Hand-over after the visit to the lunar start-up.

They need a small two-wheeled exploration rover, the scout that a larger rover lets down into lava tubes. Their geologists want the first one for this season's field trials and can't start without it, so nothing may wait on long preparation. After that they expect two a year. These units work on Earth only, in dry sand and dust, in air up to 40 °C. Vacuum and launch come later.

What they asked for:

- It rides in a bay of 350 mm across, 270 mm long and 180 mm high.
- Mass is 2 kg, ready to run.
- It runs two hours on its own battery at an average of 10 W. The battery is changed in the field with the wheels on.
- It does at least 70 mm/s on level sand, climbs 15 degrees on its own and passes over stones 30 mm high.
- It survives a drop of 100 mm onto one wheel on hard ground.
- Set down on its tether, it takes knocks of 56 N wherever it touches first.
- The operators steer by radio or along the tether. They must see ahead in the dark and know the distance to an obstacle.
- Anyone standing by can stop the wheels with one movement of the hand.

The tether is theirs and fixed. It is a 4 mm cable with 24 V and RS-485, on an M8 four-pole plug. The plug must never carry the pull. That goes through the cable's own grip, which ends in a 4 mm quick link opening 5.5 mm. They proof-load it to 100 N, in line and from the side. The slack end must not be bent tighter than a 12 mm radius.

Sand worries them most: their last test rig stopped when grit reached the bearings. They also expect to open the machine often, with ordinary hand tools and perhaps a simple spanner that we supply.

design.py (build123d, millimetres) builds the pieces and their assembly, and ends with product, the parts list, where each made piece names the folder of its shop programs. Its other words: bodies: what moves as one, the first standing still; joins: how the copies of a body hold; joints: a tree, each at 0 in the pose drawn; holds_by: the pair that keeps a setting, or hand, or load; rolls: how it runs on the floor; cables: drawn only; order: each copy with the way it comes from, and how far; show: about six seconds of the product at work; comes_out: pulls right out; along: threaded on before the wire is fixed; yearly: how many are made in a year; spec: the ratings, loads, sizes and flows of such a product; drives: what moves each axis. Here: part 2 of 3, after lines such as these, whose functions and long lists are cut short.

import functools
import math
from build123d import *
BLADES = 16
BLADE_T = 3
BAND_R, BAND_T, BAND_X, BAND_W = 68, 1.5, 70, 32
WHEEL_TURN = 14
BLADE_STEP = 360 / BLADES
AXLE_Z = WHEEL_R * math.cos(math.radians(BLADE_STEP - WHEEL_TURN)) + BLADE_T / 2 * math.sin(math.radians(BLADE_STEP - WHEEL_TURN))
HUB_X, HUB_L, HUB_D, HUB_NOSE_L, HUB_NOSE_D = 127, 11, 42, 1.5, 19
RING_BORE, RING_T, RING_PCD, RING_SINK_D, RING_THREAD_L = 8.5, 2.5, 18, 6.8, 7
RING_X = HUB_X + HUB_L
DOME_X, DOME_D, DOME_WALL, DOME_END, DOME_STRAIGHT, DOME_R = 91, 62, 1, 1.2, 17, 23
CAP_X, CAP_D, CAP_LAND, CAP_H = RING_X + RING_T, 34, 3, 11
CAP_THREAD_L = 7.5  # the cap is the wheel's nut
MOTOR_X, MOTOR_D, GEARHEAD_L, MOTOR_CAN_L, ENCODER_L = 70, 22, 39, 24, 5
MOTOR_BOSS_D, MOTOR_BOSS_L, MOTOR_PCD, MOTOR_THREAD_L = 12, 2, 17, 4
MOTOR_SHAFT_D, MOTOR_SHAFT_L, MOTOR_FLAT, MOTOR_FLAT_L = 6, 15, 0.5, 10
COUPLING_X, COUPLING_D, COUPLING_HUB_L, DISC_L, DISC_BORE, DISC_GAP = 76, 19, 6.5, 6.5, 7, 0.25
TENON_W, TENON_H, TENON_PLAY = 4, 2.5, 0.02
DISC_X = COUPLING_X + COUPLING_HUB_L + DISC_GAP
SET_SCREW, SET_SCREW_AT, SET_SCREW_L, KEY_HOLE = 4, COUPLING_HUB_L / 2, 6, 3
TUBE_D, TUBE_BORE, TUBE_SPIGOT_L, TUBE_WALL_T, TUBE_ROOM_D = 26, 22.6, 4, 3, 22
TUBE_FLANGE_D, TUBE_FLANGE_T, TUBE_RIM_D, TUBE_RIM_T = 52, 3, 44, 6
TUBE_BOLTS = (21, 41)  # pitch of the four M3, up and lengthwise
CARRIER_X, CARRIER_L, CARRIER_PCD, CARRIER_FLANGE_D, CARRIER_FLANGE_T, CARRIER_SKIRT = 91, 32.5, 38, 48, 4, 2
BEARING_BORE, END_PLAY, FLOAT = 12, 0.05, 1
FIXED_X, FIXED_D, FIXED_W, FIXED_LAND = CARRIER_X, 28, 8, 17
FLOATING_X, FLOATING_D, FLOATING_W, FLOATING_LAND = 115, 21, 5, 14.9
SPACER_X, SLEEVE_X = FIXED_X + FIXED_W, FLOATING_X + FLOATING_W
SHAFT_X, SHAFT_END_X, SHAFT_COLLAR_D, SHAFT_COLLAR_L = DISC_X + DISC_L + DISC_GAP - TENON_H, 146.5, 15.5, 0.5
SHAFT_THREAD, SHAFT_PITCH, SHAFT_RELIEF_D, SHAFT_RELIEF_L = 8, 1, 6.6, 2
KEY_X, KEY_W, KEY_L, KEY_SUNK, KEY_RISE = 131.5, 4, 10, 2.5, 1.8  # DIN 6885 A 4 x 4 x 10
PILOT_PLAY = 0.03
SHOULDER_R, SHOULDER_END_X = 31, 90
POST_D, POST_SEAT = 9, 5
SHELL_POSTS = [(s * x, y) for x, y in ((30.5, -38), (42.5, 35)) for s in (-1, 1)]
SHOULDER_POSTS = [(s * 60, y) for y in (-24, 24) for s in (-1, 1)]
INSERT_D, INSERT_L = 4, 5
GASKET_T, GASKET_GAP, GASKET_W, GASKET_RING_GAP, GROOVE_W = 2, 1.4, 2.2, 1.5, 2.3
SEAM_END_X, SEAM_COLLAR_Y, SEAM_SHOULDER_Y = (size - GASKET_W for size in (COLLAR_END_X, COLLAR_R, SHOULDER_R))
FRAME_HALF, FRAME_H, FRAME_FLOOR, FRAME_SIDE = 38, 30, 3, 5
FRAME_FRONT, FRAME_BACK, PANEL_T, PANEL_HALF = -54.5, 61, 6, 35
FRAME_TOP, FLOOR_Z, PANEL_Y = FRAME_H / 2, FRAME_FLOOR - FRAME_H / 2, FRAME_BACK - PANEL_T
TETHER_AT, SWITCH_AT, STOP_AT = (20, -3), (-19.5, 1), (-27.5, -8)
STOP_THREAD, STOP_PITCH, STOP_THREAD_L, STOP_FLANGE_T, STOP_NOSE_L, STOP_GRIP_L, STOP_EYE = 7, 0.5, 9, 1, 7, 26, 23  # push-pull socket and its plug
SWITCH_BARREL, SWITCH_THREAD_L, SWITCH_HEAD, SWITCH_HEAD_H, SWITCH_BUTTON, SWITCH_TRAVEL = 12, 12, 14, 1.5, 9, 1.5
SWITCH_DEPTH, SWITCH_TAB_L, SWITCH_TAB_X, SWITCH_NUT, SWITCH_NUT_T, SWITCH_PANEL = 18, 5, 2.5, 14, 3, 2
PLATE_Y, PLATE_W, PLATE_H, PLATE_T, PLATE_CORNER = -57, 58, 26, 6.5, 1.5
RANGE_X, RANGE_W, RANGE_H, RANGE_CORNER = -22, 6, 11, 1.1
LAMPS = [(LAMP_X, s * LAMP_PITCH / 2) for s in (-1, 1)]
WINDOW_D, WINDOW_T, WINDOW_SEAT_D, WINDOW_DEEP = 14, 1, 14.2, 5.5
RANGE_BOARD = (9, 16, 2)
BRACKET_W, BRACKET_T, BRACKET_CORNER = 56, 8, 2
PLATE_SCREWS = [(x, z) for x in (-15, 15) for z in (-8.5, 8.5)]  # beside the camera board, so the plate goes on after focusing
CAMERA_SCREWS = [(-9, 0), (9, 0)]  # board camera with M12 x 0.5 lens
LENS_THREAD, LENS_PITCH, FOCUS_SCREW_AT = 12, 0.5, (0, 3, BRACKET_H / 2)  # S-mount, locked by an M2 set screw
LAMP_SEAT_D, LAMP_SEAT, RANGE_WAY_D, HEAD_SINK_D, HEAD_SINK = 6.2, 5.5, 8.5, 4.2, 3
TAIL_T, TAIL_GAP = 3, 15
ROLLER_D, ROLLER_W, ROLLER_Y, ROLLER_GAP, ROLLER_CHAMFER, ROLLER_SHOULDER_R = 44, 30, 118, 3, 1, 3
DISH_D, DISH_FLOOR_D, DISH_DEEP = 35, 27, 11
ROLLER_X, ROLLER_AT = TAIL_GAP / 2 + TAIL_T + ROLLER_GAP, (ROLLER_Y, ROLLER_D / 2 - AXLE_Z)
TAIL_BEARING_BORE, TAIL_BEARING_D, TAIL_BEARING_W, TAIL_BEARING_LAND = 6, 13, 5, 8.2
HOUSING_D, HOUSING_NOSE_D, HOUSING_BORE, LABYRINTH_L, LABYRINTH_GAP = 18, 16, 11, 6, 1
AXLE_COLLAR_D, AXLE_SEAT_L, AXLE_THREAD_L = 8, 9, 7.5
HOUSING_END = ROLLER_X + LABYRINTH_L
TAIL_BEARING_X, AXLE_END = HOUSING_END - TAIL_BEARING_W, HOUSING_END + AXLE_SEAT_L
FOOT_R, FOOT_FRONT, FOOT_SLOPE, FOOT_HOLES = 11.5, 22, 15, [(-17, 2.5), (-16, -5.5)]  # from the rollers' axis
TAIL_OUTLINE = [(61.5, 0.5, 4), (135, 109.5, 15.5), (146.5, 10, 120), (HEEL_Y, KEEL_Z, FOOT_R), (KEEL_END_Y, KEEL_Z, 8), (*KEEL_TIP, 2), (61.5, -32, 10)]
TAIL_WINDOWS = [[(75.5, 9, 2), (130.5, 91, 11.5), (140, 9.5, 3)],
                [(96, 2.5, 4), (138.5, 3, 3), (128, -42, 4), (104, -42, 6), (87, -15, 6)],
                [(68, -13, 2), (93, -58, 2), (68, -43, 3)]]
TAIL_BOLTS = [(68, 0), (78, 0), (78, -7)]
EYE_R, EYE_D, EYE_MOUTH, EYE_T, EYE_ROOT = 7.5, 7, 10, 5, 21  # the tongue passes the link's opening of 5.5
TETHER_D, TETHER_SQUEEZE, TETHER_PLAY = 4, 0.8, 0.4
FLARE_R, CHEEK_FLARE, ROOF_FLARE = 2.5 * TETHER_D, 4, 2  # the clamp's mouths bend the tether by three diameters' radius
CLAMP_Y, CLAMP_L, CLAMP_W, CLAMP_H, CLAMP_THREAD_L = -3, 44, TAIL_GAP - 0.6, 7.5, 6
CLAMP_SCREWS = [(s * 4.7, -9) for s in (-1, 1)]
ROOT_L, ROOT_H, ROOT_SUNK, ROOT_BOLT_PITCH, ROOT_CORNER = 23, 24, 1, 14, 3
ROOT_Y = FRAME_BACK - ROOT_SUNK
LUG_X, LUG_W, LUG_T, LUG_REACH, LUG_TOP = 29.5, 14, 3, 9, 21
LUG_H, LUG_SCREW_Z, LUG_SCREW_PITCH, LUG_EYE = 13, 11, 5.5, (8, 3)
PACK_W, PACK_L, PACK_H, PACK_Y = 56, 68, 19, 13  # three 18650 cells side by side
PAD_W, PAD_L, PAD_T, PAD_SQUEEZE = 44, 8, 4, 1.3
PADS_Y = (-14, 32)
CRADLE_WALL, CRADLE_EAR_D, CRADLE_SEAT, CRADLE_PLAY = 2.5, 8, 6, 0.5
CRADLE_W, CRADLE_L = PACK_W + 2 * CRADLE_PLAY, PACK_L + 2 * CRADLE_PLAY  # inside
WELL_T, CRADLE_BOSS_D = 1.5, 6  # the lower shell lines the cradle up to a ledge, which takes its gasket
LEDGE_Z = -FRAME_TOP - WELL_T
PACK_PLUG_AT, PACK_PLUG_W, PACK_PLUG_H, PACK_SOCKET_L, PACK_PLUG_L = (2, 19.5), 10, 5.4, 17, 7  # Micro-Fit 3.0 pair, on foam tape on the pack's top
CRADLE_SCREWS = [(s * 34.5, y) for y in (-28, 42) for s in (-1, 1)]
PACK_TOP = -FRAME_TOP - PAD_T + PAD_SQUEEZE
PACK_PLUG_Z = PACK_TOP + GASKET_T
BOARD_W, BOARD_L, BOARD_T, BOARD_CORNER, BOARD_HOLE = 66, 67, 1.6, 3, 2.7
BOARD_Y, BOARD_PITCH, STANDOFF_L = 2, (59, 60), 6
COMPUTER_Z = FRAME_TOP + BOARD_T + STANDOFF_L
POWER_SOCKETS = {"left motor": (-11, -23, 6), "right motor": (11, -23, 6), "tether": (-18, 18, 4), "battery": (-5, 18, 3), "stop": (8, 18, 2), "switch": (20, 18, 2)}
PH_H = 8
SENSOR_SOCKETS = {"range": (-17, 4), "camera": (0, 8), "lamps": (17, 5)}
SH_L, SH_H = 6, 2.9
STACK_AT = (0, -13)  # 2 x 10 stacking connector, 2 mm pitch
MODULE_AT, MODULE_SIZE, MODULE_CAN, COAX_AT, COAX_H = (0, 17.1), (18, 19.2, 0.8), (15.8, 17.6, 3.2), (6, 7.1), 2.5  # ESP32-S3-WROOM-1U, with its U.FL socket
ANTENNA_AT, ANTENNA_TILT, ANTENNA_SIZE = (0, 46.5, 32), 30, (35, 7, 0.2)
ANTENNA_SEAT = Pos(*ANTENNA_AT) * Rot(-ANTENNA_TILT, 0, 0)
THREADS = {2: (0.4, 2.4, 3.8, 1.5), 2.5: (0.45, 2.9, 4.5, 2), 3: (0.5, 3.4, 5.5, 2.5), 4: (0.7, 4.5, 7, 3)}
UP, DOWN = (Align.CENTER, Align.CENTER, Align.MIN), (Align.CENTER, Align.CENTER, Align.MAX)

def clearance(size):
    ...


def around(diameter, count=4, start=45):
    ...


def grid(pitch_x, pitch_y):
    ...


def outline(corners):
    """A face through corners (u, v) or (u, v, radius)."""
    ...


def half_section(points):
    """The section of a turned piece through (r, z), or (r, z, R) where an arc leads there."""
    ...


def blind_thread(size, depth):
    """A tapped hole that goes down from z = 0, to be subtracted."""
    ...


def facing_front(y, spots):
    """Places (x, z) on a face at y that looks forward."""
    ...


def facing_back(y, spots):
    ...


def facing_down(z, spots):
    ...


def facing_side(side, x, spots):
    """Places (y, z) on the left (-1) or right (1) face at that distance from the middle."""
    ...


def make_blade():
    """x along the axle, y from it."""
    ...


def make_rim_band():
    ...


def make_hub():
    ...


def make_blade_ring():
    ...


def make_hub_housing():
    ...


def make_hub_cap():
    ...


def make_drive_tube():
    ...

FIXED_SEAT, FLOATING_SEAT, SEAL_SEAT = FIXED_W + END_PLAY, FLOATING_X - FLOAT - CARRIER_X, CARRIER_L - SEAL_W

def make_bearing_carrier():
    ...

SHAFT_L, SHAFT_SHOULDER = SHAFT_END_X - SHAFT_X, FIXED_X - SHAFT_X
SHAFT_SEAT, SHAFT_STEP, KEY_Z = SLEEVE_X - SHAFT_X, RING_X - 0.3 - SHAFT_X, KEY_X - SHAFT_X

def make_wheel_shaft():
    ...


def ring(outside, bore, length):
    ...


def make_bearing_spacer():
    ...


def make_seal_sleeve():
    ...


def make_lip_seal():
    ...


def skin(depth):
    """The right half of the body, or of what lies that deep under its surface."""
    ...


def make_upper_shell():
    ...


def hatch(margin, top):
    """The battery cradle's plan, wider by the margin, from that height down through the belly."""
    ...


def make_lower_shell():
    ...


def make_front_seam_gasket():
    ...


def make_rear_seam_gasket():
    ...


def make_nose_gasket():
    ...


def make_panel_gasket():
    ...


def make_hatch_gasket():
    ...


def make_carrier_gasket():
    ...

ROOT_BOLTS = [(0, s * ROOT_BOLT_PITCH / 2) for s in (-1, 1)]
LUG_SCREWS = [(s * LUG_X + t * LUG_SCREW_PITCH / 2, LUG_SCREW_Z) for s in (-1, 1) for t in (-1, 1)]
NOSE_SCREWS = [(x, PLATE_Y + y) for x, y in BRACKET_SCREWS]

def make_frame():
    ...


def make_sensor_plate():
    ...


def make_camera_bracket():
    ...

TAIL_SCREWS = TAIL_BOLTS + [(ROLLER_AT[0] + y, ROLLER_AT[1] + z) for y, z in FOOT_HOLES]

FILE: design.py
ROOT_OUTLINE = [(0, -ROOT_H / 2), (ROOT_L, -ROOT_H / 2, ROOT_CORNER), (ROOT_L, ROOT_H / 2 - 6, ROOT_CORNER), (ROOT_L - 8, ROOT_H / 2, ROOT_CORNER), (0, ROOT_H / 2)]
ROOT_HOLES = [(y - ROOT_Y, z) for y, z in TAIL_BOLTS]
ROOT_THREAD_L = 9


def make_tail_frame():
    """x backward from the axle, y up."""
    with BuildPart() as tail:
        with BuildSketch():
            add(outline(TAIL_OUTLINE))
            for window in TAIL_WINDOWS:
                add(outline(window), mode=Mode.SUBTRACT)
            with Locations(*TAIL_SCREWS):
                Circle(clearance(3) / 2, mode=Mode.SUBTRACT)
            with Locations(ROLLER_AT):
                Circle(HOUSING_NOSE_D / 2 + 0.15, mode=Mode.SUBTRACT)
        extrude(amount=TAIL_T)
    return tail.part


def make_tail_root():
    with BuildPart() as root:
        with BuildSketch(Plane.YZ):
            add(outline(ROOT_OUTLINE))
            with Locations(*ROOT_HOLES):
                Circle(3 / 2, mode=Mode.SUBTRACT)
        extrude(amount=TAIL_GAP / 2, both=True)
        with Locations(*facing_front(0, ROOT_BOLTS)):
            add(blind_thread(4, ROOT_THREAD_L), mode=Mode.SUBTRACT)
    return root.part


ROLLER_OUTSIDE = [(ROLLER_D / 2 - ROLLER_CHAMFER, 0), (ROLLER_D / 2, ROLLER_CHAMFER), (ROLLER_D / 2, ROLLER_W - ROLLER_SHOULDER_R),
                  (ROLLER_D / 2 - ROLLER_SHOULDER_R, ROLLER_W, -ROLLER_SHOULDER_R)]
ROLLER_MOUTH, ROLLER_BORED, DISH_Z = HOUSING_NOSE_D + 2 * LABYRINTH_GAP, LABYRINTH_L + AXLE_SEAT_L + 0.5, ROLLER_W - DISH_DEEP
ROLLER_INBOARD = [(ROLLER_MOUTH / 2, 0), (ROLLER_MOUTH / 2, LABYRINTH_L), (TAIL_BEARING_BORE / 2, LABYRINTH_L), (TAIL_BEARING_BORE / 2, ROLLER_BORED),
                  (TAIL_BEARING_BORE / 2 - 0.1, ROLLER_BORED), (TAIL_BEARING_BORE / 2 - 0.1, ROLLER_BORED + 0.5), (clearance(3) / 2, ROLLER_BORED + 0.5)]
ROLLER_OUTBOARD = [(clearance(3) / 2, DISH_Z), (DISH_FLOOR_D / 2, DISH_Z), (DISH_D / 2, ROLLER_W)]


def make_tail_roller():
    with BuildPart() as roller:
        revolve(half_section(ROLLER_OUTSIDE + (ROLLER_INBOARD + ROLLER_OUTBOARD)[::-1]), Axis.Z)
        with BuildSketch(Plane.XY.offset(LABYRINTH_L)):
            Circle(ROLLER_MOUTH / 2)
            Circle(AXLE_COLLAR_D / 2, mode=Mode.SUBTRACT)  # this boss bears on the bearing's inner ring alone
        extrude(amount=LABYRINTH_GAP, mode=Mode.SUBTRACT)
    return roller.part


# Axle and housing are alike at both ends, and given from the middle outward
AXLE_SEAT_R = (TAIL_BEARING_BORE - PILOT_PLAY) / 2
AXLE_OUTSIDE = [(AXLE_COLLAR_D / 2, 0), (AXLE_COLLAR_D / 2, TAIL_BEARING_X), (TAIL_BEARING_BORE / 2, TAIL_BEARING_X), (TAIL_BEARING_BORE / 2, HOUSING_END - 0.5),
                (AXLE_SEAT_R, HOUSING_END), (AXLE_SEAT_R, AXLE_END - 0.3), (AXLE_SEAT_R - 0.3, AXLE_END)]
HOUSING_R, HOUSING_SEAT = (HOUSING_D - PILOT_PLAY) / 2, TAIL_BEARING_X - END_PLAY
HOUSING_OUTSIDE = [(HOUSING_R, 0), (HOUSING_R, TAIL_GAP / 2 - 0.3), (HOUSING_R - 0.3, TAIL_GAP / 2), (HOUSING_NOSE_D / 2, TAIL_GAP / 2),
                   (HOUSING_NOSE_D / 2, HOUSING_END - 0.3), (HOUSING_NOSE_D / 2 - 0.3, HOUSING_END)]
HOUSING_INSIDE = [(HOUSING_BORE / 2, 0), (HOUSING_BORE / 2, HOUSING_SEAT), (TAIL_BEARING_D / 2, HOUSING_SEAT), (TAIL_BEARING_D / 2, HOUSING_END - 0.3),
                  (TAIL_BEARING_D / 2 + 0.3, HOUSING_END)]


def make_roller_axle():
    with BuildPart() as axle:
        revolve(half_section([(0, 0), *AXLE_OUTSIDE, (0, AXLE_END)]), Axis.Z)
        with Locations((0, 0, AXLE_END)):
            add(blind_thread(3, AXLE_THREAD_L), mode=Mode.SUBTRACT)
        mirror(about=Plane.XY)
    return axle.part


def make_roller_housing():
    """Its middle sits in the foot, shut in between the frames."""
    with BuildPart() as housing:
        revolve(half_section(HOUSING_OUTSIDE + HOUSING_INSIDE[::-1]), Axis.Z)
        mirror(about=Plane.XY)
    return housing.part


FOOT_TAPER = math.tan(math.radians(FOOT_SLOPE / 2))
FOOT_OUTLINE = [(-FOOT_FRONT, -FOOT_R, 5), (FOOT_R / FOOT_TAPER, -FOOT_R, EYE_R),
                (-FOOT_FRONT, (FOOT_FRONT + FOOT_R / FOOT_TAPER) * math.tan(math.radians(FOOT_SLOPE)) - FOOT_R, 3)]
EYE_AT = ((FOOT_R - EYE_R) / FOOT_TAPER, EYE_R - FOOT_R)
FOOT_TOP = Rot(-FOOT_SLOPE, 0, 0) * Pos(0, CLAMP_Y, FOOT_R)


def make_tail_foot():
    """The frames' spacer, with the tether's eye; its origin lies on the rollers' axis."""
    with BuildPart() as foot:
        with BuildSketch(Plane.YZ):
            add(outline(FOOT_OUTLINE))
            Circle(HOUSING_D / 2, mode=Mode.SUBTRACT)
            with Locations(*FOOT_HOLES):
                Circle(3 / 2, mode=Mode.SUBTRACT)
        extrude(amount=TAIL_GAP / 2, both=True)
        with Locations((0, EYE_ROOT)), GridLocations(EYE_T + TAIL_GAP, 0, 2, 1):
            Box(TAIL_GAP, 3 * EYE_R, 3 * FOOT_R, align=(Align.CENTER, Align.MIN, Align.CENTER), mode=Mode.SUBTRACT)
        for side in (-1, 1):
            with Locations(*facing_side(side, EYE_T / 2, [EYE_AT])):
                CounterSinkHole(EYE_D / 2, EYE_MOUTH / 2, EYE_T, 90)
        with Locations(FOOT_TOP), Locations(*CLAMP_SCREWS):
            add(blind_thread(2.5, CLAMP_THREAD_L), mode=Mode.SUBTRACT)
    return foot.part


def flared(half_width, flare):
    """A way through the clamp, which opens by the flare at each side of both mouths."""
    angle = math.acos(1 - flare / FLARE_R)
    with BuildSketch(mode=Mode.PRIVATE) as way:
        with BuildLine():
            wall = Polyline((0, CLAMP_L / 2), (0, 0), (half_width, 0), (half_width, CLAMP_L / 2 - FLARE_R * math.sin(angle)))
            mouth = JernArc(wall @ 1, (0, 1), FLARE_R, -math.degrees(angle))
            Line(mouth @ 1, wall @ 0)
        make_face()
        mirror(about=Plane.XZ)
        mirror(about=Plane.YZ)
    return way.sketch.face()


def make_tether_clamp():
    """A saddle that keeps the slack tether off the frames' edges; the rib between its screws squeezes it onto the foot."""
    with BuildPart() as tunnel:
        extrude(flared((TETHER_D + TETHER_PLAY) / 2, CHEEK_FLARE), CLAMP_H, both=True)
        extrude(Plane.ZY * flared(TETHER_D + TETHER_PLAY, ROOF_FLARE), CLAMP_W, both=True, mode=Mode.INTERSECT)
        with Locations((0, CLAMP_SCREWS[0][1], TETHER_D - TETHER_SQUEEZE + FLARE_R)):
            Cylinder(FLARE_R, CLAMP_W, rotation=(0, 90, 0), mode=Mode.SUBTRACT)
    with BuildPart() as clamp:
        Box(CLAMP_W, CLAMP_L, CLAMP_H, align=UP)
        add(tunnel.part, mode=Mode.SUBTRACT)
        with Locations(*CLAMP_SCREWS):
            Hole(clearance(2.5) / 2)
    return clamp.part


LUG_OUTLINE = [(0, 0), (0, -LUG_H), (LUG_T, -LUG_H), (LUG_T, -LUG_T, 1.6), (LUG_REACH, -LUG_T), (LUG_REACH, 0, 1)]
LUG_HOLES = [(s * LUG_SCREW_PITCH / 2, LUG_SCREW_Z - LUG_TOP) for s in (-1, 1)]
LUG_EYE_Y = LUG_REACH - 1.5 - LUG_EYE[1] / 2


def make_lashing_lug():
    with BuildPart() as lug:
        extrude(Plane.YZ * outline(LUG_OUTLINE), LUG_W / 2, both=True)
        with BuildSketch():
            with Locations((0, LUG_EYE_Y)):
                SlotOverall(*LUG_EYE)
        extrude(amount=-LUG_H, mode=Mode.SUBTRACT)
        with Locations(*facing_back(LUG_T, LUG_HOLES)):
            Cylinder(clearance(2.5) / 2, LUG_T, align=DOWN, mode=Mode.SUBTRACT)
    return lug.part


# ======== Battery and boards

def make_battery_cradle():
    """It is the belly's hatch too: four screws let it down with the pack in it."""
    with BuildPart() as cradle:
        add(hatch(0, LEDGE_Z - GASKET_GAP))
        add(skin(0), mode=Mode.INTERSECT)
        mirror(about=Plane.YZ)
        with Locations(*facing_down(LEDGE_Z, CRADLE_SCREWS)):
            Cylinder(CRADLE_BOSS_D / 2, GASKET_GAP, align=UP)  # these set the gasket's squeeze
        with BuildSketch(Plane.XZ.offset(-PACK_Y)):
            with Locations((0, -FRAME_TOP)):
                RectangleRounded(CRADLE_W, 2 * (PAD_T - PAD_SQUEEZE + PACK_H), PACK_H / 2 - 1)
        extrude(amount=CRADLE_L / 2, both=True, mode=Mode.SUBTRACT)
        with Locations(*facing_down(-FRAME_TOP, CRADLE_SCREWS)):
            Cylinder(clearance(2.5) / 2, CRADLE_SEAT, align=UP, mode=Mode.SUBTRACT)
            with Locations((0, 0, CRADLE_SEAT)):
                Cylinder(THREADS[2.5][2] / 2 + 0.4, SHOULDER_R, align=UP, mode=Mode.SUBTRACT)
    return cradle.part


def make_battery_pad():
    with BuildPart() as pad:
        Box(PAD_W, PAD_L, PAD_T, align=UP)
    return pad.part


def make_socket_pad():
    with BuildPart() as pad:
        with Locations((PACK_PLUG_L, 0)):
            Box(PACK_SOCKET_L + PACK_PLUG_L, PACK_PLUG_W, GASKET_T, align=(Align.MAX, Align.CENTER, Align.MIN))
    return pad.part


def bare_board():
    with BuildPart() as board:
        with BuildSketch():
            RectangleRounded(BOARD_W, BOARD_L, BOARD_CORNER)
            with Locations(*grid(*BOARD_PITCH)):
                Circle(BOARD_HOLE / 2, mode=Mode.SUBTRACT)
        extrude(amount=BOARD_T)
    return board.part


def make_power_board():
    return bare_board()


def make_computer_board():
    return bare_board()


# ======== Bought parts

def make_gearmotor():
    """Gearhead, motor and encoder, from the mounting face backward."""
    with BuildPart() as motor:
        Cylinder(MOTOR_D / 2, GEARHEAD_L, align=DOWN)
        chamfer(motor.edges().filter_by(GeomType.CIRCLE), 0.4)
        with Locations((0, 0, -GEARHEAD_L)):
            Cylinder(MOTOR_D / 2 - 0.1, MOTOR_CAN_L, align=DOWN)
        with Locations((0, 0, -GEARHEAD_L - MOTOR_CAN_L)):
            Cylinder(MOTOR_D / 2 - 1, ENCODER_L, align=DOWN)
        Cylinder((MOTOR_BOSS_D - PILOT_PLAY) / 2, MOTOR_BOSS_L, align=UP)
        with Locations(*around(MOTOR_PCD)):
            Cylinder(2.5 / 2, MOTOR_THREAD_L, align=DOWN, mode=Mode.SUBTRACT)
        Cylinder(MOTOR_SHAFT_D / 2 + 0.04, 2 * MOTOR_THREAD_L, mode=Mode.SUBTRACT)
    return motor.part


def make_gearmotor_shaft():
    with BuildPart() as shaft:
        with Locations((0, 0, MOTOR_SHAFT_L)):
            Cylinder(MOTOR_SHAFT_D / 2 - 0.01, MOTOR_SHAFT_L + MOTOR_THREAD_L - 0.1, align=DOWN)
        chamfer(shaft.edges().group_by(Axis.Z)[-1], 0.4)
        with Locations((MOTOR_SHAFT_D - MOTOR_FLAT, 0, MOTOR_SHAFT_L)):
            Box(MOTOR_SHAFT_D, MOTOR_SHAFT_D, MOTOR_FLAT_L, align=DOWN, mode=Mode.SUBTRACT)
    return shaft.part


def make_coupling_hub():
    with BuildPart() as hub:
        Cylinder(COUPLING_D / 2, COUPLING_HUB_L + TENON_H, align=UP)
        with Locations((0, 0, COUPLING_HUB_L)), GridLocations(COUPLING_D + TENON_W, 0, 2, 1):
            Box(COUPLING_D, COUPLING_D + 1, TENON_H, align=UP, mode=Mode.SUBTRACT)
        Hole(MOTOR_SHAFT_D / 2)
        with Locations(*facing_side(1, COUPLING_D / 2, [(0, SET_SCREW_AT)])):
            Cylinder(SET_SCREW / 2, COUPLING_D / 2, align=DOWN, mode=Mode.SUBTRACT)
    return hub.part


def make_coupling_disc():
    with BuildPart() as disc:
        add(ring(COUPLING_D, DISC_BORE, DISC_L))
        Box(TENON_W + TENON_PLAY, COUPLING_D + 1, TENON_H, align=UP, mode=Mode.SUBTRACT)
        with Locations((0, 0, DISC_L)):
            Box(COUPLING_D + 1, TENON_W + TENON_PLAY, TENON_H, align=DOWN, mode=Mode.SUBTRACT)
    return disc.part


def outer_ring(outside, land, width):
    with BuildPart() as outer:
        add(ring(outside, land + 0.6, width))
        chamfer(outer.edges().filter_by(GeomType.CIRCLE).group_by(SortBy.RADIUS)[-1], 0.3)
    return outer.part


def make_key():
    with BuildPart() as key:
        with BuildSketch():
            SlotOverall(KEY_L, KEY_W)
        extrude(amount=KEY_W)
        chamfer(key.edges().filter_by(Plane.XY), 0.2)
    return key.part


@functools.cache
def cap_screw(size, length):
    """ISO 4762."""
    with BuildPart() as screw:
        Cylinder(THREADS[size][2] / 2, size, align=UP)
        Cylinder(size / 2, length, align=DOWN)
        chamfer(screw.edges().group_by(Axis.Z)[0] + screw.edges().group_by(Axis.Z)[-1], size / 10)
        with BuildSketch(Plane.XY.offset(size)):
            RegularPolygon(THREADS[size][3] / 2, 6, major_radius=False)
        extrude(amount=-0.55 * size, mode=Mode.SUBTRACT)
    return screw.part


def button_screw(size, length):
    """ISO 7380."""
    head, height = 0.95 * size, 0.55 * size
    with BuildPart() as screw:
        revolve(half_section([(0, -length), (0.38 * size, -length), (size / 2, 0.12 * size - length), (size / 2, 0), (head, 0), (head, size / 12),
                              (0.4 * size, height, -size), (0, height)]), Axis.Z)
        with BuildSketch(Plane.XY.offset(height)):
            RegularPolygon(THREADS[size][3] / 2 - 0.25, 6, major_radius=False)
        extrude(amount=-2 / 3 * height, mode=Mode.SUBTRACT)
    return screw.part


def make_ring_screw():
    """ISO 10642 M3 x 8."""
    with BuildPart() as screw:
        revolve(half_section([(0, -8), (1.2, -8), (1.5, -7.7), (1.5, -1.86), (3.36, 0), (0, 0)]), Axis.Z)
        with BuildSketch():
            RegularPolygon(1, 6, major_radius=False)
        extrude(amount=-1.3, mode=Mode.SUBTRACT)
    return screw.part


def set_screw(size, length, key):
    """ISO 4026."""
    with BuildPart() as screw:
        Cylinder(size / 2, length, align=DOWN)
        chamfer(screw.edges().group_by(Axis.Z)[0], 0.12 * size)
        with BuildSketch():
            RegularPolygon(key / 2, 6, major_radius=False)
        extrude(amount=-1.5, mode=Mode.SUBTRACT)
    return screw.part


def nut(across, thread, height):
    with BuildPart() as part:
        with BuildSketch():
            RegularPolygon(across / 2, 6, major_radius=False)
            Circle(thread / 2, mode=Mode.SUBTRACT)
        extrude(amount=height)
    return part.part


def make_shell_insert():
    with BuildPart() as insert:
        Cylinder(INSERT_D / 2, INSERT_L, align=DOWN)
        Cylinder(3 / 2, INSERT_L, align=DOWN, mode=Mode.SUBTRACT)
    return insert.part


def make_standoff():
    with BuildPart() as standoff:
        add(nut(5, 2.5, STANDOFF_L))
        Cylinder(2.5 / 2, 1.5, align=UP)
        Cylinder(2.5 / 2, 6, align=DOWN)
    return standoff.part


def make_battery_pack():
    with BuildPart() as pack:
        with BuildSketch(Plane.XZ):
            SlotOverall(PACK_W, PACK_H)
        extrude(amount=PACK_L / 2, both=True)
    return pack.part


def make_camera_lens():
    with BuildPart() as lens:
        with Locations((0, 0, 0.5)):
            Cylinder(6.9, 3.5, align=UP)
            Cylinder(LENS_THREAD / 2, 6.5, align=DOWN)
        with Locations((0, 0, 4)):
            Cone(2.5, 5, 0.8, align=DOWN, mode=Mode.SUBTRACT)
    return lens.part


def make_camera_board():
    with BuildPart() as camera:
        with BuildSketch():
            RectangleRounded(24, 20, 1.5)
            with Locations(*CAMERA_SCREWS):
                Circle(1.1, mode=Mode.SUBTRACT)
        extrude(amount=BOARD_T)
        Box(7, 7, 1, align=DOWN)  # image sensor
        with Locations((0, -5, BOARD_T)):
            Box(10, SH_L, SH_H, align=UP)
    return camera.part


def make_range_sensor():
    with BuildPart() as sensor:
        with BuildSketch():
            RectangleRounded(*RANGE_BOARD[:2], 1.6)
        extrude(amount=RANGE_BOARD[2])
        with BuildSketch():
            RectangleRounded(RANGE_W - 0.3, RANGE_H - 0.3, RANGE_CORNER)
        extrude(amount=PLATE_T - 1)
        Box(SH_H, 6, SH_L, align=DOWN)
    return sensor.part


def make_window():
    with BuildPart() as window:
        Cylinder(WINDOW_D / 2, WINDOW_T, align=UP)
    return window.part


def make_lamp():
    with BuildPart() as lamp:
        revolve(half_section([(0, 0), (2.9, 0), (2.9, 1), (2.5, 1), (2.5, 6.1), (0, 8.6, -2.5)]), Axis.Z)
        with Locations((-1.25, 0), (1.25, 0)):
            Box(0.5, 0.5, 4, align=DOWN)
    return lamp.part


def make_tether_socket():
    """M8 A, four contacts, fitted from the front."""
    with BuildPart() as socket:
        Cylinder(6.5, 3, align=UP)
        Cylinder(5, 12, align=DOWN)
        with BuildSketch(Plane.XY.offset(3)):
            Circle(4)
            Circle(2.7, mode=Mode.SUBTRACT)
            with Locations(*around(3.5)):
                Circle(0.5)
        extrude(amount=-7, mode=Mode.SUBTRACT)
        with Locations((0, 0, -12)), Locations(*around(3.5)):
            Cylinder(0.7, 3, align=DOWN)
    return socket.part


def make_main_switch():
    with BuildPart() as switch:
        Cylinder(SWITCH_HEAD / 2, SWITCH_HEAD_H, align=UP)
        chamfer(switch.edges().sort_by(Axis.Z)[-1], 0.8)
        Cylinder(SWITCH_BARREL / 2, SWITCH_THREAD_L, align=DOWN)
        Cylinder(SWITCH_BARREL / 2 - 1, SWITCH_DEPTH, align=DOWN)
        with Locations((-SWITCH_TAB_X, 0, -SWITCH_DEPTH), (SWITCH_TAB_X, 0, -SWITCH_DEPTH)):
            Box(0.5, 2.2, SWITCH_TAB_L, align=DOWN)
        with Locations((0, 0, SWITCH_HEAD_H)):
            Cylinder(SWITCH_BUTTON / 2 + 0.1, 2.6 + SWITCH_TRAVEL, align=DOWN, mode=Mode.SUBTRACT)
    return switch.part


def make_switch_button():
    with BuildPart() as button:
        with Locations((0, 0, SWITCH_HEAD_H + 0.3)):
            Cylinder(SWITCH_BUTTON / 2, 2.8, align=DOWN)
        fillet(button.edges().sort_by(Axis.Z)[-1], 0.25)
    return button.part


def make_switch_nut():
    with BuildPart() as part:
        with BuildSketch(Plane.XY.offset(-SWITCH_PANEL)):
            RegularPolygon(SWITCH_NUT / 2, 6, major_radius=False)
            Circle(SWITCH_BARREL / 2 + 0.04, mode=Mode.SUBTRACT)
        extrude(amount=-SWITCH_NUT_T)
    return part.part


def make_stop_socket():
    with BuildPart() as socket:
        Cylinder(STOP_THREAD / 2 + 1, STOP_FLANGE_T, align=UP)
        Cylinder(STOP_THREAD / 2, STOP_THREAD_L, align=DOWN)
        with Locations((0, 0, STOP_FLANGE_T)):
            Cylinder(2.52, STOP_NOSE_L + 0.3, align=DOWN, mode=Mode.SUBTRACT)
        with Locations((-1.2, 0, -STOP_THREAD_L), (1.2, 0, -STOP_THREAD_L)):
            Cylinder(0.4, 3, align=DOWN)
    return socket.part


def make_stop_plug():
    """One straight pull on its sleeve or lanyard frees the latch and draws it out."""
    with BuildPart() as plug:
        Cylinder(3.5, STOP_GRIP_L, align=UP)
        fillet(plug.edges().group_by(Axis.Z)[-1], 1.5)
        Cylinder(2.5, STOP_NOSE_L, align=DOWN)
        with Locations(*[(0, 0, z) for z in range(8, 20, 2)]):
            Torus(3.6, 0.5, mode=Mode.SUBTRACT)  # grip
        with Locations((0, 0, STOP_EYE)):
            Cylinder(1, 8, rotation=(0, 90, 0), mode=Mode.SUBTRACT)
    return plug.part


def make_pack_socket():
    with BuildPart() as socket:
        Box(PACK_SOCKET_L, PACK_PLUG_W, PACK_PLUG_H, align=(Align.MAX, Align.CENTER, Align.MIN))
        with Locations((-2, 0, PACK_PLUG_H)):
            Box(1.5, 3, 1, align=UP)  # catch
    return socket.part


def make_pack_plug():
    """What stands out of the socket, with its thumb latch."""
    with BuildPart() as plug:
        with Locations((0, 0, 0.5)):
            Box(PACK_PLUG_L, PACK_PLUG_W - 0.4, PACK_PLUG_H - 1, align=(Align.MIN, Align.CENTER, Align.MIN))
        with Locations((1.5, 0, PACK_PLUG_H + 1.1)):
            Box(1.2, 3, 2, align=DOWN)
            Box(11, 3, 0.9, align=UP)
        with Locations((-3.4, 0, PACK_PLUG_H + 1.1)):
            Box(1.2, 3, 0.8, align=DOWN)
    return plug.part


@functools.cache
def ph_plug(ways):
    """A JST PH socket with its plug in it."""
    with BuildPart() as plug:
        Box(2 * ways + 1.9, 4.5, PH_H - 2, align=UP)
        Box(2 * ways + 0.8, 3.4, PH_H, align=UP)
        with Locations((0, 2.25, PH_H - 2)):
            Box(2 * ways - 2, 1, 4, align=DOWN, mode=Mode.SUBTRACT)  # keyway
    return plug.part


@functools.cache
def sh_plug(ways):
    """A JST SH side-entry socket with its plug in it."""
    with BuildPart() as plug:
        Box(ways + 2, SH_L - 1.5, SH_H, align=(Align.CENTER, Align.MIN, Align.MIN))
        with Locations((0, 0, 0.3)):
            Box(ways + 1, 1.5, SH_H - 0.6, align=(Align.CENTER, Align.MAX, Align.MIN))
    return plug.part


def make_radio_module():
    """With the antenna's plug on its socket, in a corner of the can."""
    with BuildPart() as module:
        Box(*MODULE_CAN, align=UP)
        with Locations(COAX_AT):
            Box(5, 5, MODULE_CAN[2], align=UP, mode=Mode.SUBTRACT)
        Box(*MODULE_SIZE, align=UP)
        with Locations((*COAX_AT, MODULE_SIZE[2])):
            Cylinder(1.3, COAX_H, align=UP)
            with Locations((0, 0, COAX_H)):
                Box(4, 1.6, 1.6, align=(Align.MIN, Align.CENTER, Align.MAX))
    return module.part


def make_antenna():
    with BuildPart() as antenna:
        with BuildSketch():
            RectangleRounded(*ANTENNA_SIZE[:2], 1)
        extrude(amount=-ANTENNA_SIZE[2])
        Box(3, 4, 1.5, align=DOWN)  # the lead's joint
    return antenna.part

def make_stack_header():
    with BuildPart() as header:
        Box(20, 4, 1.5, align=UP)
        with GridLocations(2, 2, 10, 2):
            Box(0.5, 0.5, 5, align=UP)
    return header.part


def make_stack_socket():
    with BuildPart() as socket:
        Box(20.4, 4, STANDOFF_L - 1.5, align=DOWN)
        with Locations((0, 0, -0.5)), GridLocations(2, 2, 10, 2):
            Box(0.6, 0.6, STANDOFF_L, align=DOWN, mode=Mode.SUBTRACT)
    return socket.part


# ======== Assembly

AXLE = Pos(0, 0, AXLE_Z)
SIDES = (-1, 1)  # left and right, as seen from the front
DRIVES = [AXLE * Rot(0, side * 90, 0) for side in SIDES]  # z outward along the axle
WHEELS = [drive * Rot(0, 0, side * WHEEL_TURN) for side, drive in zip(SIDES, DRIVES)]
ON_EDGE = Plane((0, -BLADE_T / 2, 0), x_dir=(0, 0, 1), z_dir=(0, 1, 0)).location
HEAD = AXLE * Pos(0, PLATE_Y, 0)
POWER = AXLE * Pos(0, BOARD_Y, FRAME_TOP)
COMPUTER = AXLE * Pos(0, BOARD_Y, COMPUTER_Z)
TETHER, SWITCH, STOP = (AXLE * place for place in facing_back(FRAME_BACK, [TETHER_AT, SWITCH_AT, STOP_AT]))
PACK_PLUG = AXLE * Pos(*PACK_PLUG_AT, PACK_PLUG_Z)
FOOT = AXLE * Pos(0, *ROLLER_AT)
ROLLERS = [FOOT * Rot(0, side * 90, 0) for side in SIDES]
SEAM = [AXLE * Pos(0, 0, GASKET_T - GASKET_GAP) * Rot(0, 180, 0), AXLE * Pos(0, 0, -GASKET_GAP)]  # left and right
FLIP = Rot(180, 0, 0)


def on(frames, x, piece, spots=((0, 0),), turn=Location()):
    """Copies in both drives, wheels or rollers, at x from the middle."""
    return [frame * Pos(u, v, x) * turn * piece for frame in frames for u, v in spots]


def placed(frame, places, piece):
    return [frame * (place if isinstance(place, Location) else Pos(*place)) * piece for place in places]


def power_plugs(*names):
    return [POWER * Pos(*POWER_SOCKETS[name][:2]) * FLIP * ph_plug(POWER_SOCKETS[name][2]) for name in names]


def sensor_plugs(*names):
    return [COMPUTER * Pos(SENSOR_SOCKETS[name][0], 0.5 - BOARD_L / 2, BOARD_T) * sh_plug(SENSOR_SOCKETS[name][1]) for name in names]


if __name__ == "__main__":
    blade, tail_screw = make_blade(), button_screw(3, 8)
    assembly = Compound(children=[
        AXLE * make_frame(),  # Frame-1
        AXLE * make_upper_shell(),  # Upper shell-1
        AXLE * make_lower_shell(),  # Lower shell-1
        *placed(AXLE, facing_down(FRAME_TOP, SHELL_POSTS) + facing_down(0, SHOULDER_POSTS), make_shell_insert()),  # Shell insert
        *placed(AXLE, facing_down(-FRAME_TOP - POST_SEAT, SHELL_POSTS), cap_screw(3, 40)),  # Shell screw
        *placed(AXLE, facing_down(-POST_SEAT, SHOULDER_POSTS), cap_screw(3, 10)),  # Shoulder screw
        *[place * make_front_seam_gasket() for place in SEAM],  # Front seam gasket
        *[place * make_rear_seam_gasket() for place in SEAM],  # Rear seam gasket
        *placed(HEAD, facing_front(GASKET_T, [(0, 0)]), make_nose_gasket()),  # Nose gasket
        *placed(AXLE, facing_back(PANEL_Y, [(0, 0)]), make_panel_gasket()),  # Panel gasket
        *on(DRIVES, SEAM_END_X - GASKET_T / 2, make_carrier_gasket()),  # Carrier gasket
        AXLE * Pos(0, PACK_Y, LEDGE_Z - GASKET_GAP) * make_hatch_gasket(),  # Hatch gasket-1

        *on(DRIVES, FRAME_HALF, make_drive_tube()),  # Drive tube
        *on(DRIVES, FRAME_HALF + TUBE_FLANGE_T, cap_screw(3, 8), grid(*TUBE_BOLTS)),  # Tube screw
        *on(DRIVES, MOTOR_X, make_gearmotor()),  # Gearmotor
        *on(WHEELS, MOTOR_X, make_gearmotor_shaft()),  # Gearmotor shaft
        *on(DRIVES, MOTOR_X + TUBE_WALL_T, cap_screw(2.5, 6), around(MOTOR_PCD)),  # Motor screw
        *on(WHEELS, COUPLING_X, make_coupling_hub()),  # Coupling hub
        *on(WHEELS, COUPLING_X + SET_SCREW_AT, set_screw(SET_SCREW, SET_SCREW_L, 2), [(MOTOR_SHAFT_D / 2 - MOTOR_FLAT + SET_SCREW_L, 0)], Rot(0, 90, 0)),  # Set screw
        *on(WHEELS, DISC_X, make_coupling_disc()),  # Coupling disc
        *on(DRIVES, CARRIER_X, make_bearing_carrier()),  # Bearing carrier
        *on(DRIVES, CARRIER_X + CARRIER_FLANGE_T, cap_screw(3, 10), around(CARRIER_PCD)),  # Carrier screw
        *on(DRIVES, FIXED_X, outer_ring(FIXED_D, FIXED_LAND, FIXED_W)),  # Fixed bearing outer ring
        *on(WHEELS, FIXED_X, ring(FIXED_LAND, BEARING_BORE, FIXED_W)),  # Fixed bearing inner ring
        *on(DRIVES, FLOATING_X, outer_ring(FLOATING_D, FLOATING_LAND, FLOATING_W)),  # Floating bearing outer ring
        *on(WHEELS, FLOATING_X, ring(FLOATING_LAND, BEARING_BORE, FLOATING_W)),  # Floating bearing inner ring
        *on(DRIVES, CARRIER_X + SEAL_SEAT, make_lip_seal()),  # Lip seal
        *on(WHEELS, SHAFT_X, make_wheel_shaft()),  # Wheel shaft
        *on(WHEELS, SPACER_X, make_bearing_spacer()),  # Bearing spacer
        *on(WHEELS, SLEEVE_X, make_seal_sleeve()),  # Seal sleeve
        *on(WHEELS, KEY_X, make_key(), [(BEARING_BORE / 2 - KEY_SUNK, 0)], Rot(0, 90, 0)),  # Key

        *on(WHEELS, HUB_X, make_hub()),  # Hub
        *on(WHEELS, DOME_X, make_hub_housing()),  # Hub housing
        *on(WHEELS, RING_X, make_blade_ring()),  # Blade ring
        *on(WHEELS, RING_X + RING_T, make_ring_screw(), around(RING_PCD)),  # Ring screw
        *[wheel * Rot(0, 0, k * BLADE_STEP) * ON_EDGE * blade for wheel in WHEELS for k in range(BLADES)],  # Blade
        *on(WHEELS, BAND_X, make_rim_band()),  # Rim band
        *on(WHEELS, CAP_X, make_hub_cap()),  # Hub cap

        HEAD * make_sensor_plate(),  # Sensor plate-1
        HEAD * make_camera_bracket(),  # Camera bracket-1
        *placed(HEAD, facing_front(WINDOW_T - WINDOW_DEEP, [(0, 0)]), make_window()),  # Camera window
        *placed(HEAD, facing_front(0, [(0, 0)]), make_camera_lens()),  # Camera lens
        HEAD * Pos(*FOCUS_SCREW_AT) * set_screw(2, 6, 0.9),  # Focus screw-1
        *placed(HEAD, facing_back(BRACKET_T, [(0, 0)]), make_camera_board()),  # Camera board
        *placed(HEAD, facing_front(0, [(RANGE_X, 0)]), make_range_sensor()),  # Range sensor
        *placed(HEAD, facing_front(BRACKET_T - LAMP_SEAT + 1, LAMPS), make_lamp()),  # Lamp
        *placed(HEAD, facing_back(BRACKET_T - HEAD_SINK, PLATE_SCREWS), cap_screw(2, 8)),  # Plate screw
        *placed(HEAD, facing_back(BRACKET_T + BOARD_T, CAMERA_SCREWS), cap_screw(2, 8)),  # Camera screw
        *placed(AXLE, facing_down(-FRAME_TOP, NOSE_SCREWS), cap_screw(2.5, 8)),  # Nose screw

        AXLE * Pos(0, ROOT_Y, 0) * make_tail_root(),  # Tail root-1
        *placed(AXLE, facing_front(PANEL_Y, ROOT_BOLTS), cap_screw(4, 12)),  # Root screw
        *placed(AXLE, [Plane.YZ.offset(x).location for x in (-TAIL_GAP / 2 - TAIL_T, TAIL_GAP / 2)], make_tail_frame()),  # Tail frame
        FOOT * make_tail_foot(),  # Tail foot-1
        FOOT * FOOT_TOP * make_tether_clamp(),  # Tether clamp-1
        *placed(FOOT * FOOT_TOP, [(x, y, CLAMP_H) for x, y in CLAMP_SCREWS], cap_screw(2.5, 12)),  # Clamp screw
        ROLLERS[1] * make_roller_housing(),  # Roller housing-1
        *on(ROLLERS, TAIL_BEARING_X, outer_ring(TAIL_BEARING_D, TAIL_BEARING_LAND, TAIL_BEARING_W)),  # Tail bearing outer ring
        *on(ROLLERS, TAIL_BEARING_X, ring(TAIL_BEARING_LAND, TAIL_BEARING_BORE, TAIL_BEARING_W)),  # Tail bearing inner ring
        ROLLERS[1] * make_roller_axle(),  # Roller axle-1
        *on(ROLLERS, ROLLER_X, make_tail_roller()),  # Tail roller
        *on(ROLLERS, ROLLER_X + DISH_Z, cap_screw(3, 10)),  # Roller screw
        *[AXLE * place * tail_screw for side in SIDES for place in facing_side(side, TAIL_GAP / 2 + TAIL_T, TAIL_SCREWS)],  # Tail screw
        *placed(AXLE, [(side * LUG_X, FRAME_BACK, LUG_TOP) for side in SIDES], make_lashing_lug()),  # Lashing lug
        *placed(AXLE, facing_back(FRAME_BACK + LUG_T, LUG_SCREWS), cap_screw(2.5, 6)),  # Lug screw

        TETHER * make_tether_socket(),  # Tether socket-1
        TETHER * Pos(0, 0, -PANEL_T - 2.5) * nut(12, 10, 2.5),  # Tether socket nut-1
        SWITCH * make_main_switch(),  # Main switch-1
        SWITCH * make_switch_button(),  # Switch button-1
        SWITCH * Pos(0, 0, SWITCH_PANEL - PANEL_T) * Rot(0, 0, 30) * make_switch_nut(),  # Switch nut-1
        STOP * make_stop_socket(),  # Stop socket-1
        STOP * Pos(0, 0, STOP_FLANGE_T) * make_stop_plug(),  # Stop plug-1

        AXLE * make_battery_cradle(),  # Battery cradle-1
        AXLE * Pos(0, PACK_Y, PACK_TOP - PACK_H / 2) * make_battery_pack(),  # Battery pack-1
        PACK_PLUG * Pos(0, 0, -GASKET_T) * make_socket_pad(),  # Socket pad-1
        PACK_PLUG * make_pack_socket(),  # Pack socket-1
        PACK_PLUG * make_pack_plug(),  # Pack plug-1
        *placed(AXLE, [(0, y, -FRAME_TOP - PAD_T) for y in PADS_Y], make_battery_pad()),  # Battery pad
        *placed(AXLE, facing_down(-FRAME_TOP - CRADLE_SEAT, CRADLE_SCREWS), cap_screw(2.5, 12)),  # Cradle screw
        POWER * make_power_board(),  # Power board-1
        COMPUTER * make_computer_board(),  # Computer board-1
        COMPUTER * Pos(*MODULE_AT, BOARD_T) * make_radio_module(),  # Radio module-1
        AXLE * ANTENNA_SEAT * make_antenna(),  # Antenna-1
        *placed(POWER, [(x, y, BOARD_T) for x, y in grid(*BOARD_PITCH)], make_standoff()),  # Standoff
        *placed(COMPUTER, [(x, y, BOARD_T) for x, y in grid(*BOARD_PITCH)], cap_screw(2.5, 5)),  # Board screw
        POWER * Pos(*STACK_AT, BOARD_T) * make_stack_header(),  # Stack header-1
        COMPUTER * Pos(*STACK_AT) * make_stack_socket(),  # Stack socket-1
        *power_plugs("left motor", "right motor"),  # Motor plug
        *power_plugs("tether"),  # Tether plug
        *power_plugs("battery"),  # Battery plug
        *power_plugs("stop", "switch"),  # Switch plug
        *sensor_plugs("range"),  # Sensor plug
        *sensor_plugs("lamps"),  # Lamp plug
        *sensor_plugs("camera"),  # Camera plug
    ])


def copies(name, first, last=None):
    return [f"{name}-{k}" for k in range(first, (last or first) + 1)]


def of_side(side, name, count=1):
    """The copies of a piece in the left (-1) or right (1) drive."""
    return copies(name, 1, count) if side < 0 else copies(name, count + 1, 2 * count)


def put(names, way=None, travel=0):
    step = {"put": [names] if isinstance(names, str) else names}
    return {**step, "from": list(way), "travel": travel} if way else step


def built_aside(name, steps, way, travel):
    return [{"group": name, "steps": steps}, put("@" + name, way, travel)]


ABOVE, BELOW, FRONT, BACK, LEFT, RIGHT = (0, 0, 1), (0, 0, -1), (0, -1, 0), (0, 1, 0), (-1, 0, 0), (1, 0, 0)
OVER_FOOT = tuple(Plane(FOOT_TOP).z_dir)
NAMES = {-1: "left", 1: "right"}


def radial(side, angle):
    return tuple((WHEELS[side > 0] * Rot(0, 0, angle) * Pos(1, 0, 0)).position - AXLE.position)


def tail_bearing(side):
    return of_side(side, "Tail bearing outer ring") + of_side(side, "Tail bearing inner ring")


def drive_steps(side):
    part, out, inward = functools.partial(of_side, side), (side, 0, 0), (-side, 0, 0)
    fixed, floating = (part(f"{kind} bearing outer ring") + part(f"{kind} bearing inner ring") for kind in ("Fixed", "Floating"))
    return [
        *built_aside(f"{NAMES[side]} motor", [
            put(part("Drive tube")), put(part("Gearmotor") + part("Gearmotor shaft"), inward, 60), put(part("Motor screw", 4), out, 28),
            *built_aside(f"{NAMES[side]} coupling", [put(part("Coupling hub")), put(part("Set screw"), radial(side, 0), 8)], out, 18),
            put(part("Coupling disc"), out, 10)], out, 40),
        put(part("Tube screw", 4), out, 60),
        *built_aside(f"{NAMES[side]} carrier", [
            put(part("Bearing carrier")), put(fixed, inward, 12), put(part("Wheel shaft"), inward, 62), put(part("Bearing spacer"), out, 52), put(floating, out, 34),
            put(part("Lip seal"), out, 28), put(part("Seal sleeve"), out, 28), put(part("Key"), radial(side, 0), 5)], out, 8),
        put(part("Carrier screw", 4), out, 45), put(part("Carrier gasket"), out, 48),
    ]


def wheel_steps(side):
    part, out, inward = functools.partial(of_side, side), (side, 0, 0), (-side, 0, 0)
    first, *others = [put(name, radial(side, k * BLADE_STEP), 25) for k, name in enumerate(part("Blade", BLADES))]
    onto_first_tab = [list(Vector(radial(side, 180)) * 2 * BAND_T), list(Vector(inward) * 40)]
    return [
        *built_aside(f"{NAMES[side]} wheel", [
            put(part("Hub")), put(part("Hub housing"), inward, 5), first, {"put": part("Rim band"), "path": onto_first_tab}, *others,
            put(part("Blade ring"), out, 6), put(part("Ring screw", 4), out, 10)], out, 85),
        put(part("Hub cap"), out, 10),
    ]


def tapped(size, spots, start, end, pitch=None):
    return [{"male": False, "d": size, "pitch": pitch or THREADS[size][0], "from": [x, y, start], "to": [x, y, end]} for x, y in spots]


def threaded(size, start, end, pitch=None):
    return [{"male": True, "d": size, "pitch": pitch or THREADS[size][0], "from": [0, 0, start], "to": [0, 0, end]}]


def made(name, material, finish, **more):
    return {name: {"folder": name.lower().replace(" ", "_"), "material": material, "finish": finish, **more}}


def bought(name, sold_as, material=None, finish=None, grams=None, **more):
    return {name: {"bought": sold_as, **({"material": material, "finish": finish, "grams": grams} if material else {}), **more}}


def cable(diameter, colour, *points, body="body"):
    return {"d": diameter, "finish": f"{colour} plastic", "through": [[body, [x, y, AXLE_Z + z], list(way)] for (x, y, z), way in points]}


def under_board(name, offset=0):
    """Where a lead enters its plug under the power board."""
    return (POWER_SOCKETS[name][0] + offset, BOARD_Y + POWER_SOCKETS[name][1], FRAME_TOP - PH_H), ABOVE


def at_board_edge(name, offset=0):
    return (SENSOR_SOCKETS[name][0] + offset, BOARD_Y - BOARD_L / 2 - 1, COMPUTER_Z + BOARD_T + SH_H / 2), FRONT


ALUMINIUM, DARK, CARBON = "aluminium 6061-T6", "#34343e anodised aluminium", "#2a2a32 paint"
# The motor gives 14.7 mN m an ampere and idles on 0.04 A. Through 516:1 at half efficiency, 0.3 A make the rated 1 N m,
# and the bridge's limit of 0.44 A makes the gearhead's peak of 1.5 N m. On the pack's 11.1 V and level sand a wheel turns at 12 rpm.
GEARMOTOR = "planetary gear motor 22 mm, brushed 12 V 4 W, 516:1, 15 rpm, 1 N m, with magnetic quadrature encoder"
BUTTON = "panel push button 12 mm, latching, flush, 2 A"
TETHER_SOCKET = "M8 panel socket, 4 poles, front mount M10 x 0.75, solder cups, 30 V 3 A"
STOP_KEY = "push-pull panel socket M7 x 0.5 with self-latching shorting plug and lanyard release, 2 poles, 2 A"
PACK_PAIR = "Micro-Fit 3.0 wire-to-wire connector, 3 ways, latching, socket and plug, 5 A"
STACK = "stacking connector 2 x 10, 2 mm pitch, 6 mm mated"
ENCODER_X = MOTOR_X - GEARHEAD_L - MOTOR_CAN_L - ENCODER_L / 2
LEADS_Y = PLATE_Y + BRACKET_T - LAMP_SEAT + 5
PACK_WIRES, PACK_WIRE_Z = ((1, "red"), (0, "white"), (-1, "black")), PACK_PLUG_Z + PACK_PLUG_H / 2
COAX_START = (MODULE_AT[0] + COAX_AT[0] + 4, BOARD_Y + MODULE_AT[1] + COAX_AT[1], COMPUTER_Z + BOARD_T + COAX_H)
COAX_Z = COMPUTER_Z + BOARD_T + MODULE_CAN[2] + 2
LANYARD_Y, LANYARD_DROP = FRAME_BACK + STOP_FLANGE_T + STOP_EYE, 32


def battery_lead(way):
    """One of the pack's wires, with a loop of slack that lets the pack down 50 below the belly, where it is unplugged."""
    x, y = PACK_PLUG_AT[0] + PACK_PLUG_L, PACK_PLUG_AT[1]
    return [((x, y - 3 * way, PACK_WIRE_Z), RIGHT), ((22.5 + 1.5 * way, 30, -10), BACK), ((9, 47.5 + 1.5 * way, -10), LEFT), ((-10, 47.5 + 1.5 * way, -10), LEFT),
            ((-20 - 1.5 * way, 37, -10), FRONT), ((-14 - 1.5 * way, 28 - way, -9), (1, -0.8, 0.3)), under_board("battery", -2 * way)]


product = {
    "name": "Two-wheeled lunar micro rover",
    "yearly": 2,
    "pieces": {
        **made("Frame", ALUMINIUM, "aluminium"),
        **made("Upper shell", "PA12", CARBON),
        **made("Lower shell", "PA12", CARBON),
        **made("Drive tube", ALUMINIUM, "aluminium"),
        **made("Bearing carrier", ALUMINIUM, "aluminium"),
        **made("Lip seal", "PTFE", "white plastic", flexible=True),
        **made("Wheel shaft", "aluminium 7075-T6", "aluminium", threads=threaded(SHAFT_THREAD, SHAFT_STEP + SHAFT_RELIEF_L, SHAFT_L, SHAFT_PITCH)),
        **made("Bearing spacer", ALUMINIUM, "aluminium"),
        **made("Seal sleeve", "stainless steel 303", "stainless steel"),
        **made("Hub", "aluminium 7075-T6", DARK),
        **made("Hub housing", ALUMINIUM, "polished aluminium"),
        **made("Blade ring", "aluminium 7075-T6", DARK),
        **made("Blade", "aluminium 7075-T6", DARK),
        **made("Rim band", "aluminium 5052-H32", DARK),
        **made("Hub cap", ALUMINIUM, "polished aluminium", threads=tapped(SHAFT_THREAD, [(0, 0)], 0, CAP_THREAD_L, SHAFT_PITCH)),
        **made("Sensor plate", ALUMINIUM, "polished aluminium"),
        **made("Camera bracket", ALUMINIUM, "aluminium"),
        **made("Tail root", ALUMINIUM, "aluminium"),
        **made("Tail frame", "aluminium 7075-T6", DARK),
        **made("Tail foot", ALUMINIUM, "aluminium"),
        **made("Tether clamp", "PA12", "light grey plastic"),
        **made("Roller housing", ALUMINIUM, "aluminium"),
        **made("Tail roller", ALUMINIUM, "aluminium"),
        **made("Roller axle", "stainless steel 303", "stainless steel"),
        **made("Lashing lug", ALUMINIUM, "aluminium"),
        **made("Battery cradle", "PA12", CARBON),
        **made("Battery pad", "foam", "black foam"),
        **made("Socket pad", "foam", "black foam"),
        **made("Front seam gasket", "foam", "black foam"),
        **made("Rear seam gasket", "foam", "black foam"),
        **made("Nose gasket", "foam", "black foam"),
        **made("Panel gasket", "foam", "black foam"),
        **made("Carrier gasket", "foam", "black foam"),
        **made("Hatch gasket", "foam", "black foam"),
        **made("Power board", "FR4", "green"),
        **made("Computer board", "FR4", "green"),
        **bought("Gearmotor", GEARMOTOR, "steel", "steel", 118, threads=tapped(2.5, around(MOTOR_PCD), 0, -MOTOR_THREAD_L)),
        **bought("Gearmotor shaft", GEARMOTOR, "steel", "steel", 4),
        **bought("Coupling hub", "hub of an Oldham coupling 19 mm, 1.7 N m, bore 6, for a set screw", "aluminium", "aluminium", 5,
                 threads=[{"male": False, "d": SET_SCREW, "pitch": THREADS[SET_SCREW][0], "from": [COUPLING_D / 2, 0, SET_SCREW_AT], "to": [MOTOR_SHAFT_D / 2, 0, SET_SCREW_AT]}]),
        **bought("Coupling disc", "torque disc of an Oldham coupling 19 mm, 1.7 N m, bored 7", "acetal (POM)", "black plastic", 1.9),
        **bought("Fixed bearing outer ring", "BEARING 6001"),  # with balls, cage and both shields
        **bought("Fixed bearing inner ring", "BEARING 6001"),
        **bought("Floating bearing outer ring", "BEARING 6801"),
        **bought("Floating bearing inner ring", "BEARING 6801"),
        **bought("Tail bearing outer ring", "BEARING 686-2RS"),
        **bought("Tail bearing inner ring", "BEARING 686-2RS"),
        **bought("Key", "parallel key DIN6885 A 4 x 4 x 10, stainless steel 316", "stainless steel 316", "stainless steel", 1.15),
        **bought("Set screw", "ISO4026 M4x6"),
        **bought("Focus screw", "ISO4026 M2x6"),
        **bought("Clamp screw", "ISO4762 M2.5x12"),
        **bought("Roller screw", "ISO4762 M3x10"),
        **bought("Shell insert", "INSERT M3x5"),
        **bought("Shell screw", "ISO4762 M3x40"),
        **bought("Shoulder screw", "ISO4762 M3x10"),
        **bought("Tube screw", "ISO4762 M3x8"),
        **bought("Motor screw", "ISO4762 M2.5x6"),
        **bought("Carrier screw", "ISO4762 M3x10"),
        **bought("Ring screw", "ISO10642 M3x8"),
        **bought("Plate screw", "ISO4762 M2x8"),
        **bought("Camera screw", "ISO4762 M2x8"),
        **bought("Nose screw", "ISO4762 M2.5x8"),
        **bought("Root screw", "ISO4762 M4x12"),
        **bought("Tail screw", "ISO7380 M3x8"),
        **bought("Lug screw", "ISO4762 M2.5x6"),
        **bought("Cradle screw", "ISO4762 M2.5x12"),
        **bought("Board screw", "ISO4762 M2.5x5"),
        **bought("Standoff", "male-female hexagon standoff M2.5 x 6 + 6, 5 across flats, brass", "brass", "brass", 1.1,
                 threads=threaded(2.5, -0.7, -6) + tapped(2.5, [(0, 0)], STANDOFF_L, 1.5)),
        **bought("Camera window", "glass window 14 x 1", "glass", "clear", 0.4),
        **bought("Camera lens", "low-profile wide-angle lens M12 x 0.5, 2.1 mm", "aluminium and glass", "black plastic", 4, threads=threaded(LENS_THREAD, 0.5, -6, LENS_PITCH)),
        **bought("Camera board", "board camera 2 MP, SPI, 3.3 V 0.4 W", "FR4", "green", 3),
        **bought("Range sensor", "infrared time-of-flight range sensor module, I2C, 3.3 V 0.06 W", "FR4", "black plastic", 1),
        **bought("Lamp", "LED 5"),
        **bought("Tether socket", TETHER_SOCKET, "brass", "nickel", 6.3, threads=threaded(10, 0, -12, 0.75)),
        **bought("Tether socket nut", TETHER_SOCKET, "brass", "nickel", 1, threads=tapped(10, [(0, 0)], 0, 2.5, 0.75)),
        **bought("Main switch", BUTTON, "stainless steel 304", "stainless steel", 5, threads=threaded(SWITCH_BARREL, 0, -SWITCH_THREAD_L, 0.75)),
        **bought("Switch button", BUTTON, "stainless steel 304", "stainless steel", 0.8),
        **bought("Switch nut", BUTTON, "nickel brass", "nickel", 1.1, threads=tapped(SWITCH_BARREL, [(0, 0)], -SWITCH_PANEL, -SWITCH_PANEL - SWITCH_NUT_T, 0.75)),
        **bought("Stop socket", STOP_KEY, "brass", "nickel", 2.2, threads=threaded(STOP_THREAD, 0, -STOP_THREAD_L, STOP_PITCH)),
        **bought("Stop plug", STOP_KEY, "brass", "red plastic", 4),
        **bought("Pack socket", PACK_PAIR, "PA66", "black plastic", 0.9),
        **bought("Pack plug", PACK_PAIR, "PA66", "black plastic", 0.6),
        **bought("Battery pack", "lithium-ion battery pack 3S 18650, 11.1 V 2.9 Ah 32 Wh, with protection and thermistor", "lithium-ion cells", "blue plastic", 155),
        **bought("Radio module", "ESP32-S3-WROOM-1U controller and radio module with U.FL socket, 3.3 V 1.2 W", "FR4", "nickel", 2.3),
        **bought("Antenna", "self-adhesive flexible dipole antenna 2.4 GHz, 35 x 7, with 100 mm of 1.13 coaxial lead and U.FL plug", "polyimide", "black plastic", 0.6),
        **bought("Stack header", STACK, "PA66", "black plastic", 0.8),
        **bought("Stack socket", STACK, "PA66", "black plastic", 0.9),
        **bought("Motor plug", "JST PH connector, 6 ways, socket and plug, 2 A", "PA66", "white plastic", 0.6),
        **bought("Tether plug", "JST PH connector, 4 ways, socket and plug, 2 A", "PA66", "white plastic", 0.4),
        **bought("Battery plug", "JST PH connector, 3 ways, socket and plug, 2 A", "PA66", "white plastic", 0.3),
        **bought("Switch plug", "JST PH connector, 2 ways, socket and plug, 2 A", "PA66", "white plastic", 0.2),
        **bought("Sensor plug", "JST SH connector, 4 ways, socket and plug, 1 A", "PA66", "white plastic", 0.1),
        **bought("Lamp plug", "JST SH connector, 5 ways, socket and plug, 1 A", "PA66", "white plastic", 0.12),
        **bought("Camera plug", "JST SH connector, 8 ways, socket and plug, 1 A", "PA66", "white plastic", 0.2),
    },
    "bodies": {
        "body": ["Frame-1"],
        **{f"{NAMES[side]} wheel": [name for piece, count in (
            ("Gearmotor shaft", 1), ("Coupling hub", 1), ("Set screw", 1), ("Coupling disc", 1), ("Wheel shaft", 1), ("Fixed bearing inner ring", 1),
            ("Bearing spacer", 1), ("Floating bearing inner ring", 1), ("Seal sleeve", 1), ("Key", 1), ("Hub", 1), ("Hub housing", 1), ("Blade ring", 1),
            ("Ring screw", 4), ("Blade", BLADES), ("Rim band", 1), ("Hub cap", 1))
            for name in of_side(side, piece, count)] for side in SIDES},
        "tail roller": ["Roller axle-1", *copies("Tail roller", 1, 2), *copies("Tail bearing inner ring", 1, 2), *copies("Roller screw", 1, 2)],
        "switch button": ["Switch button-1"],
        "stop plug": ["Stop plug-1"],
    },
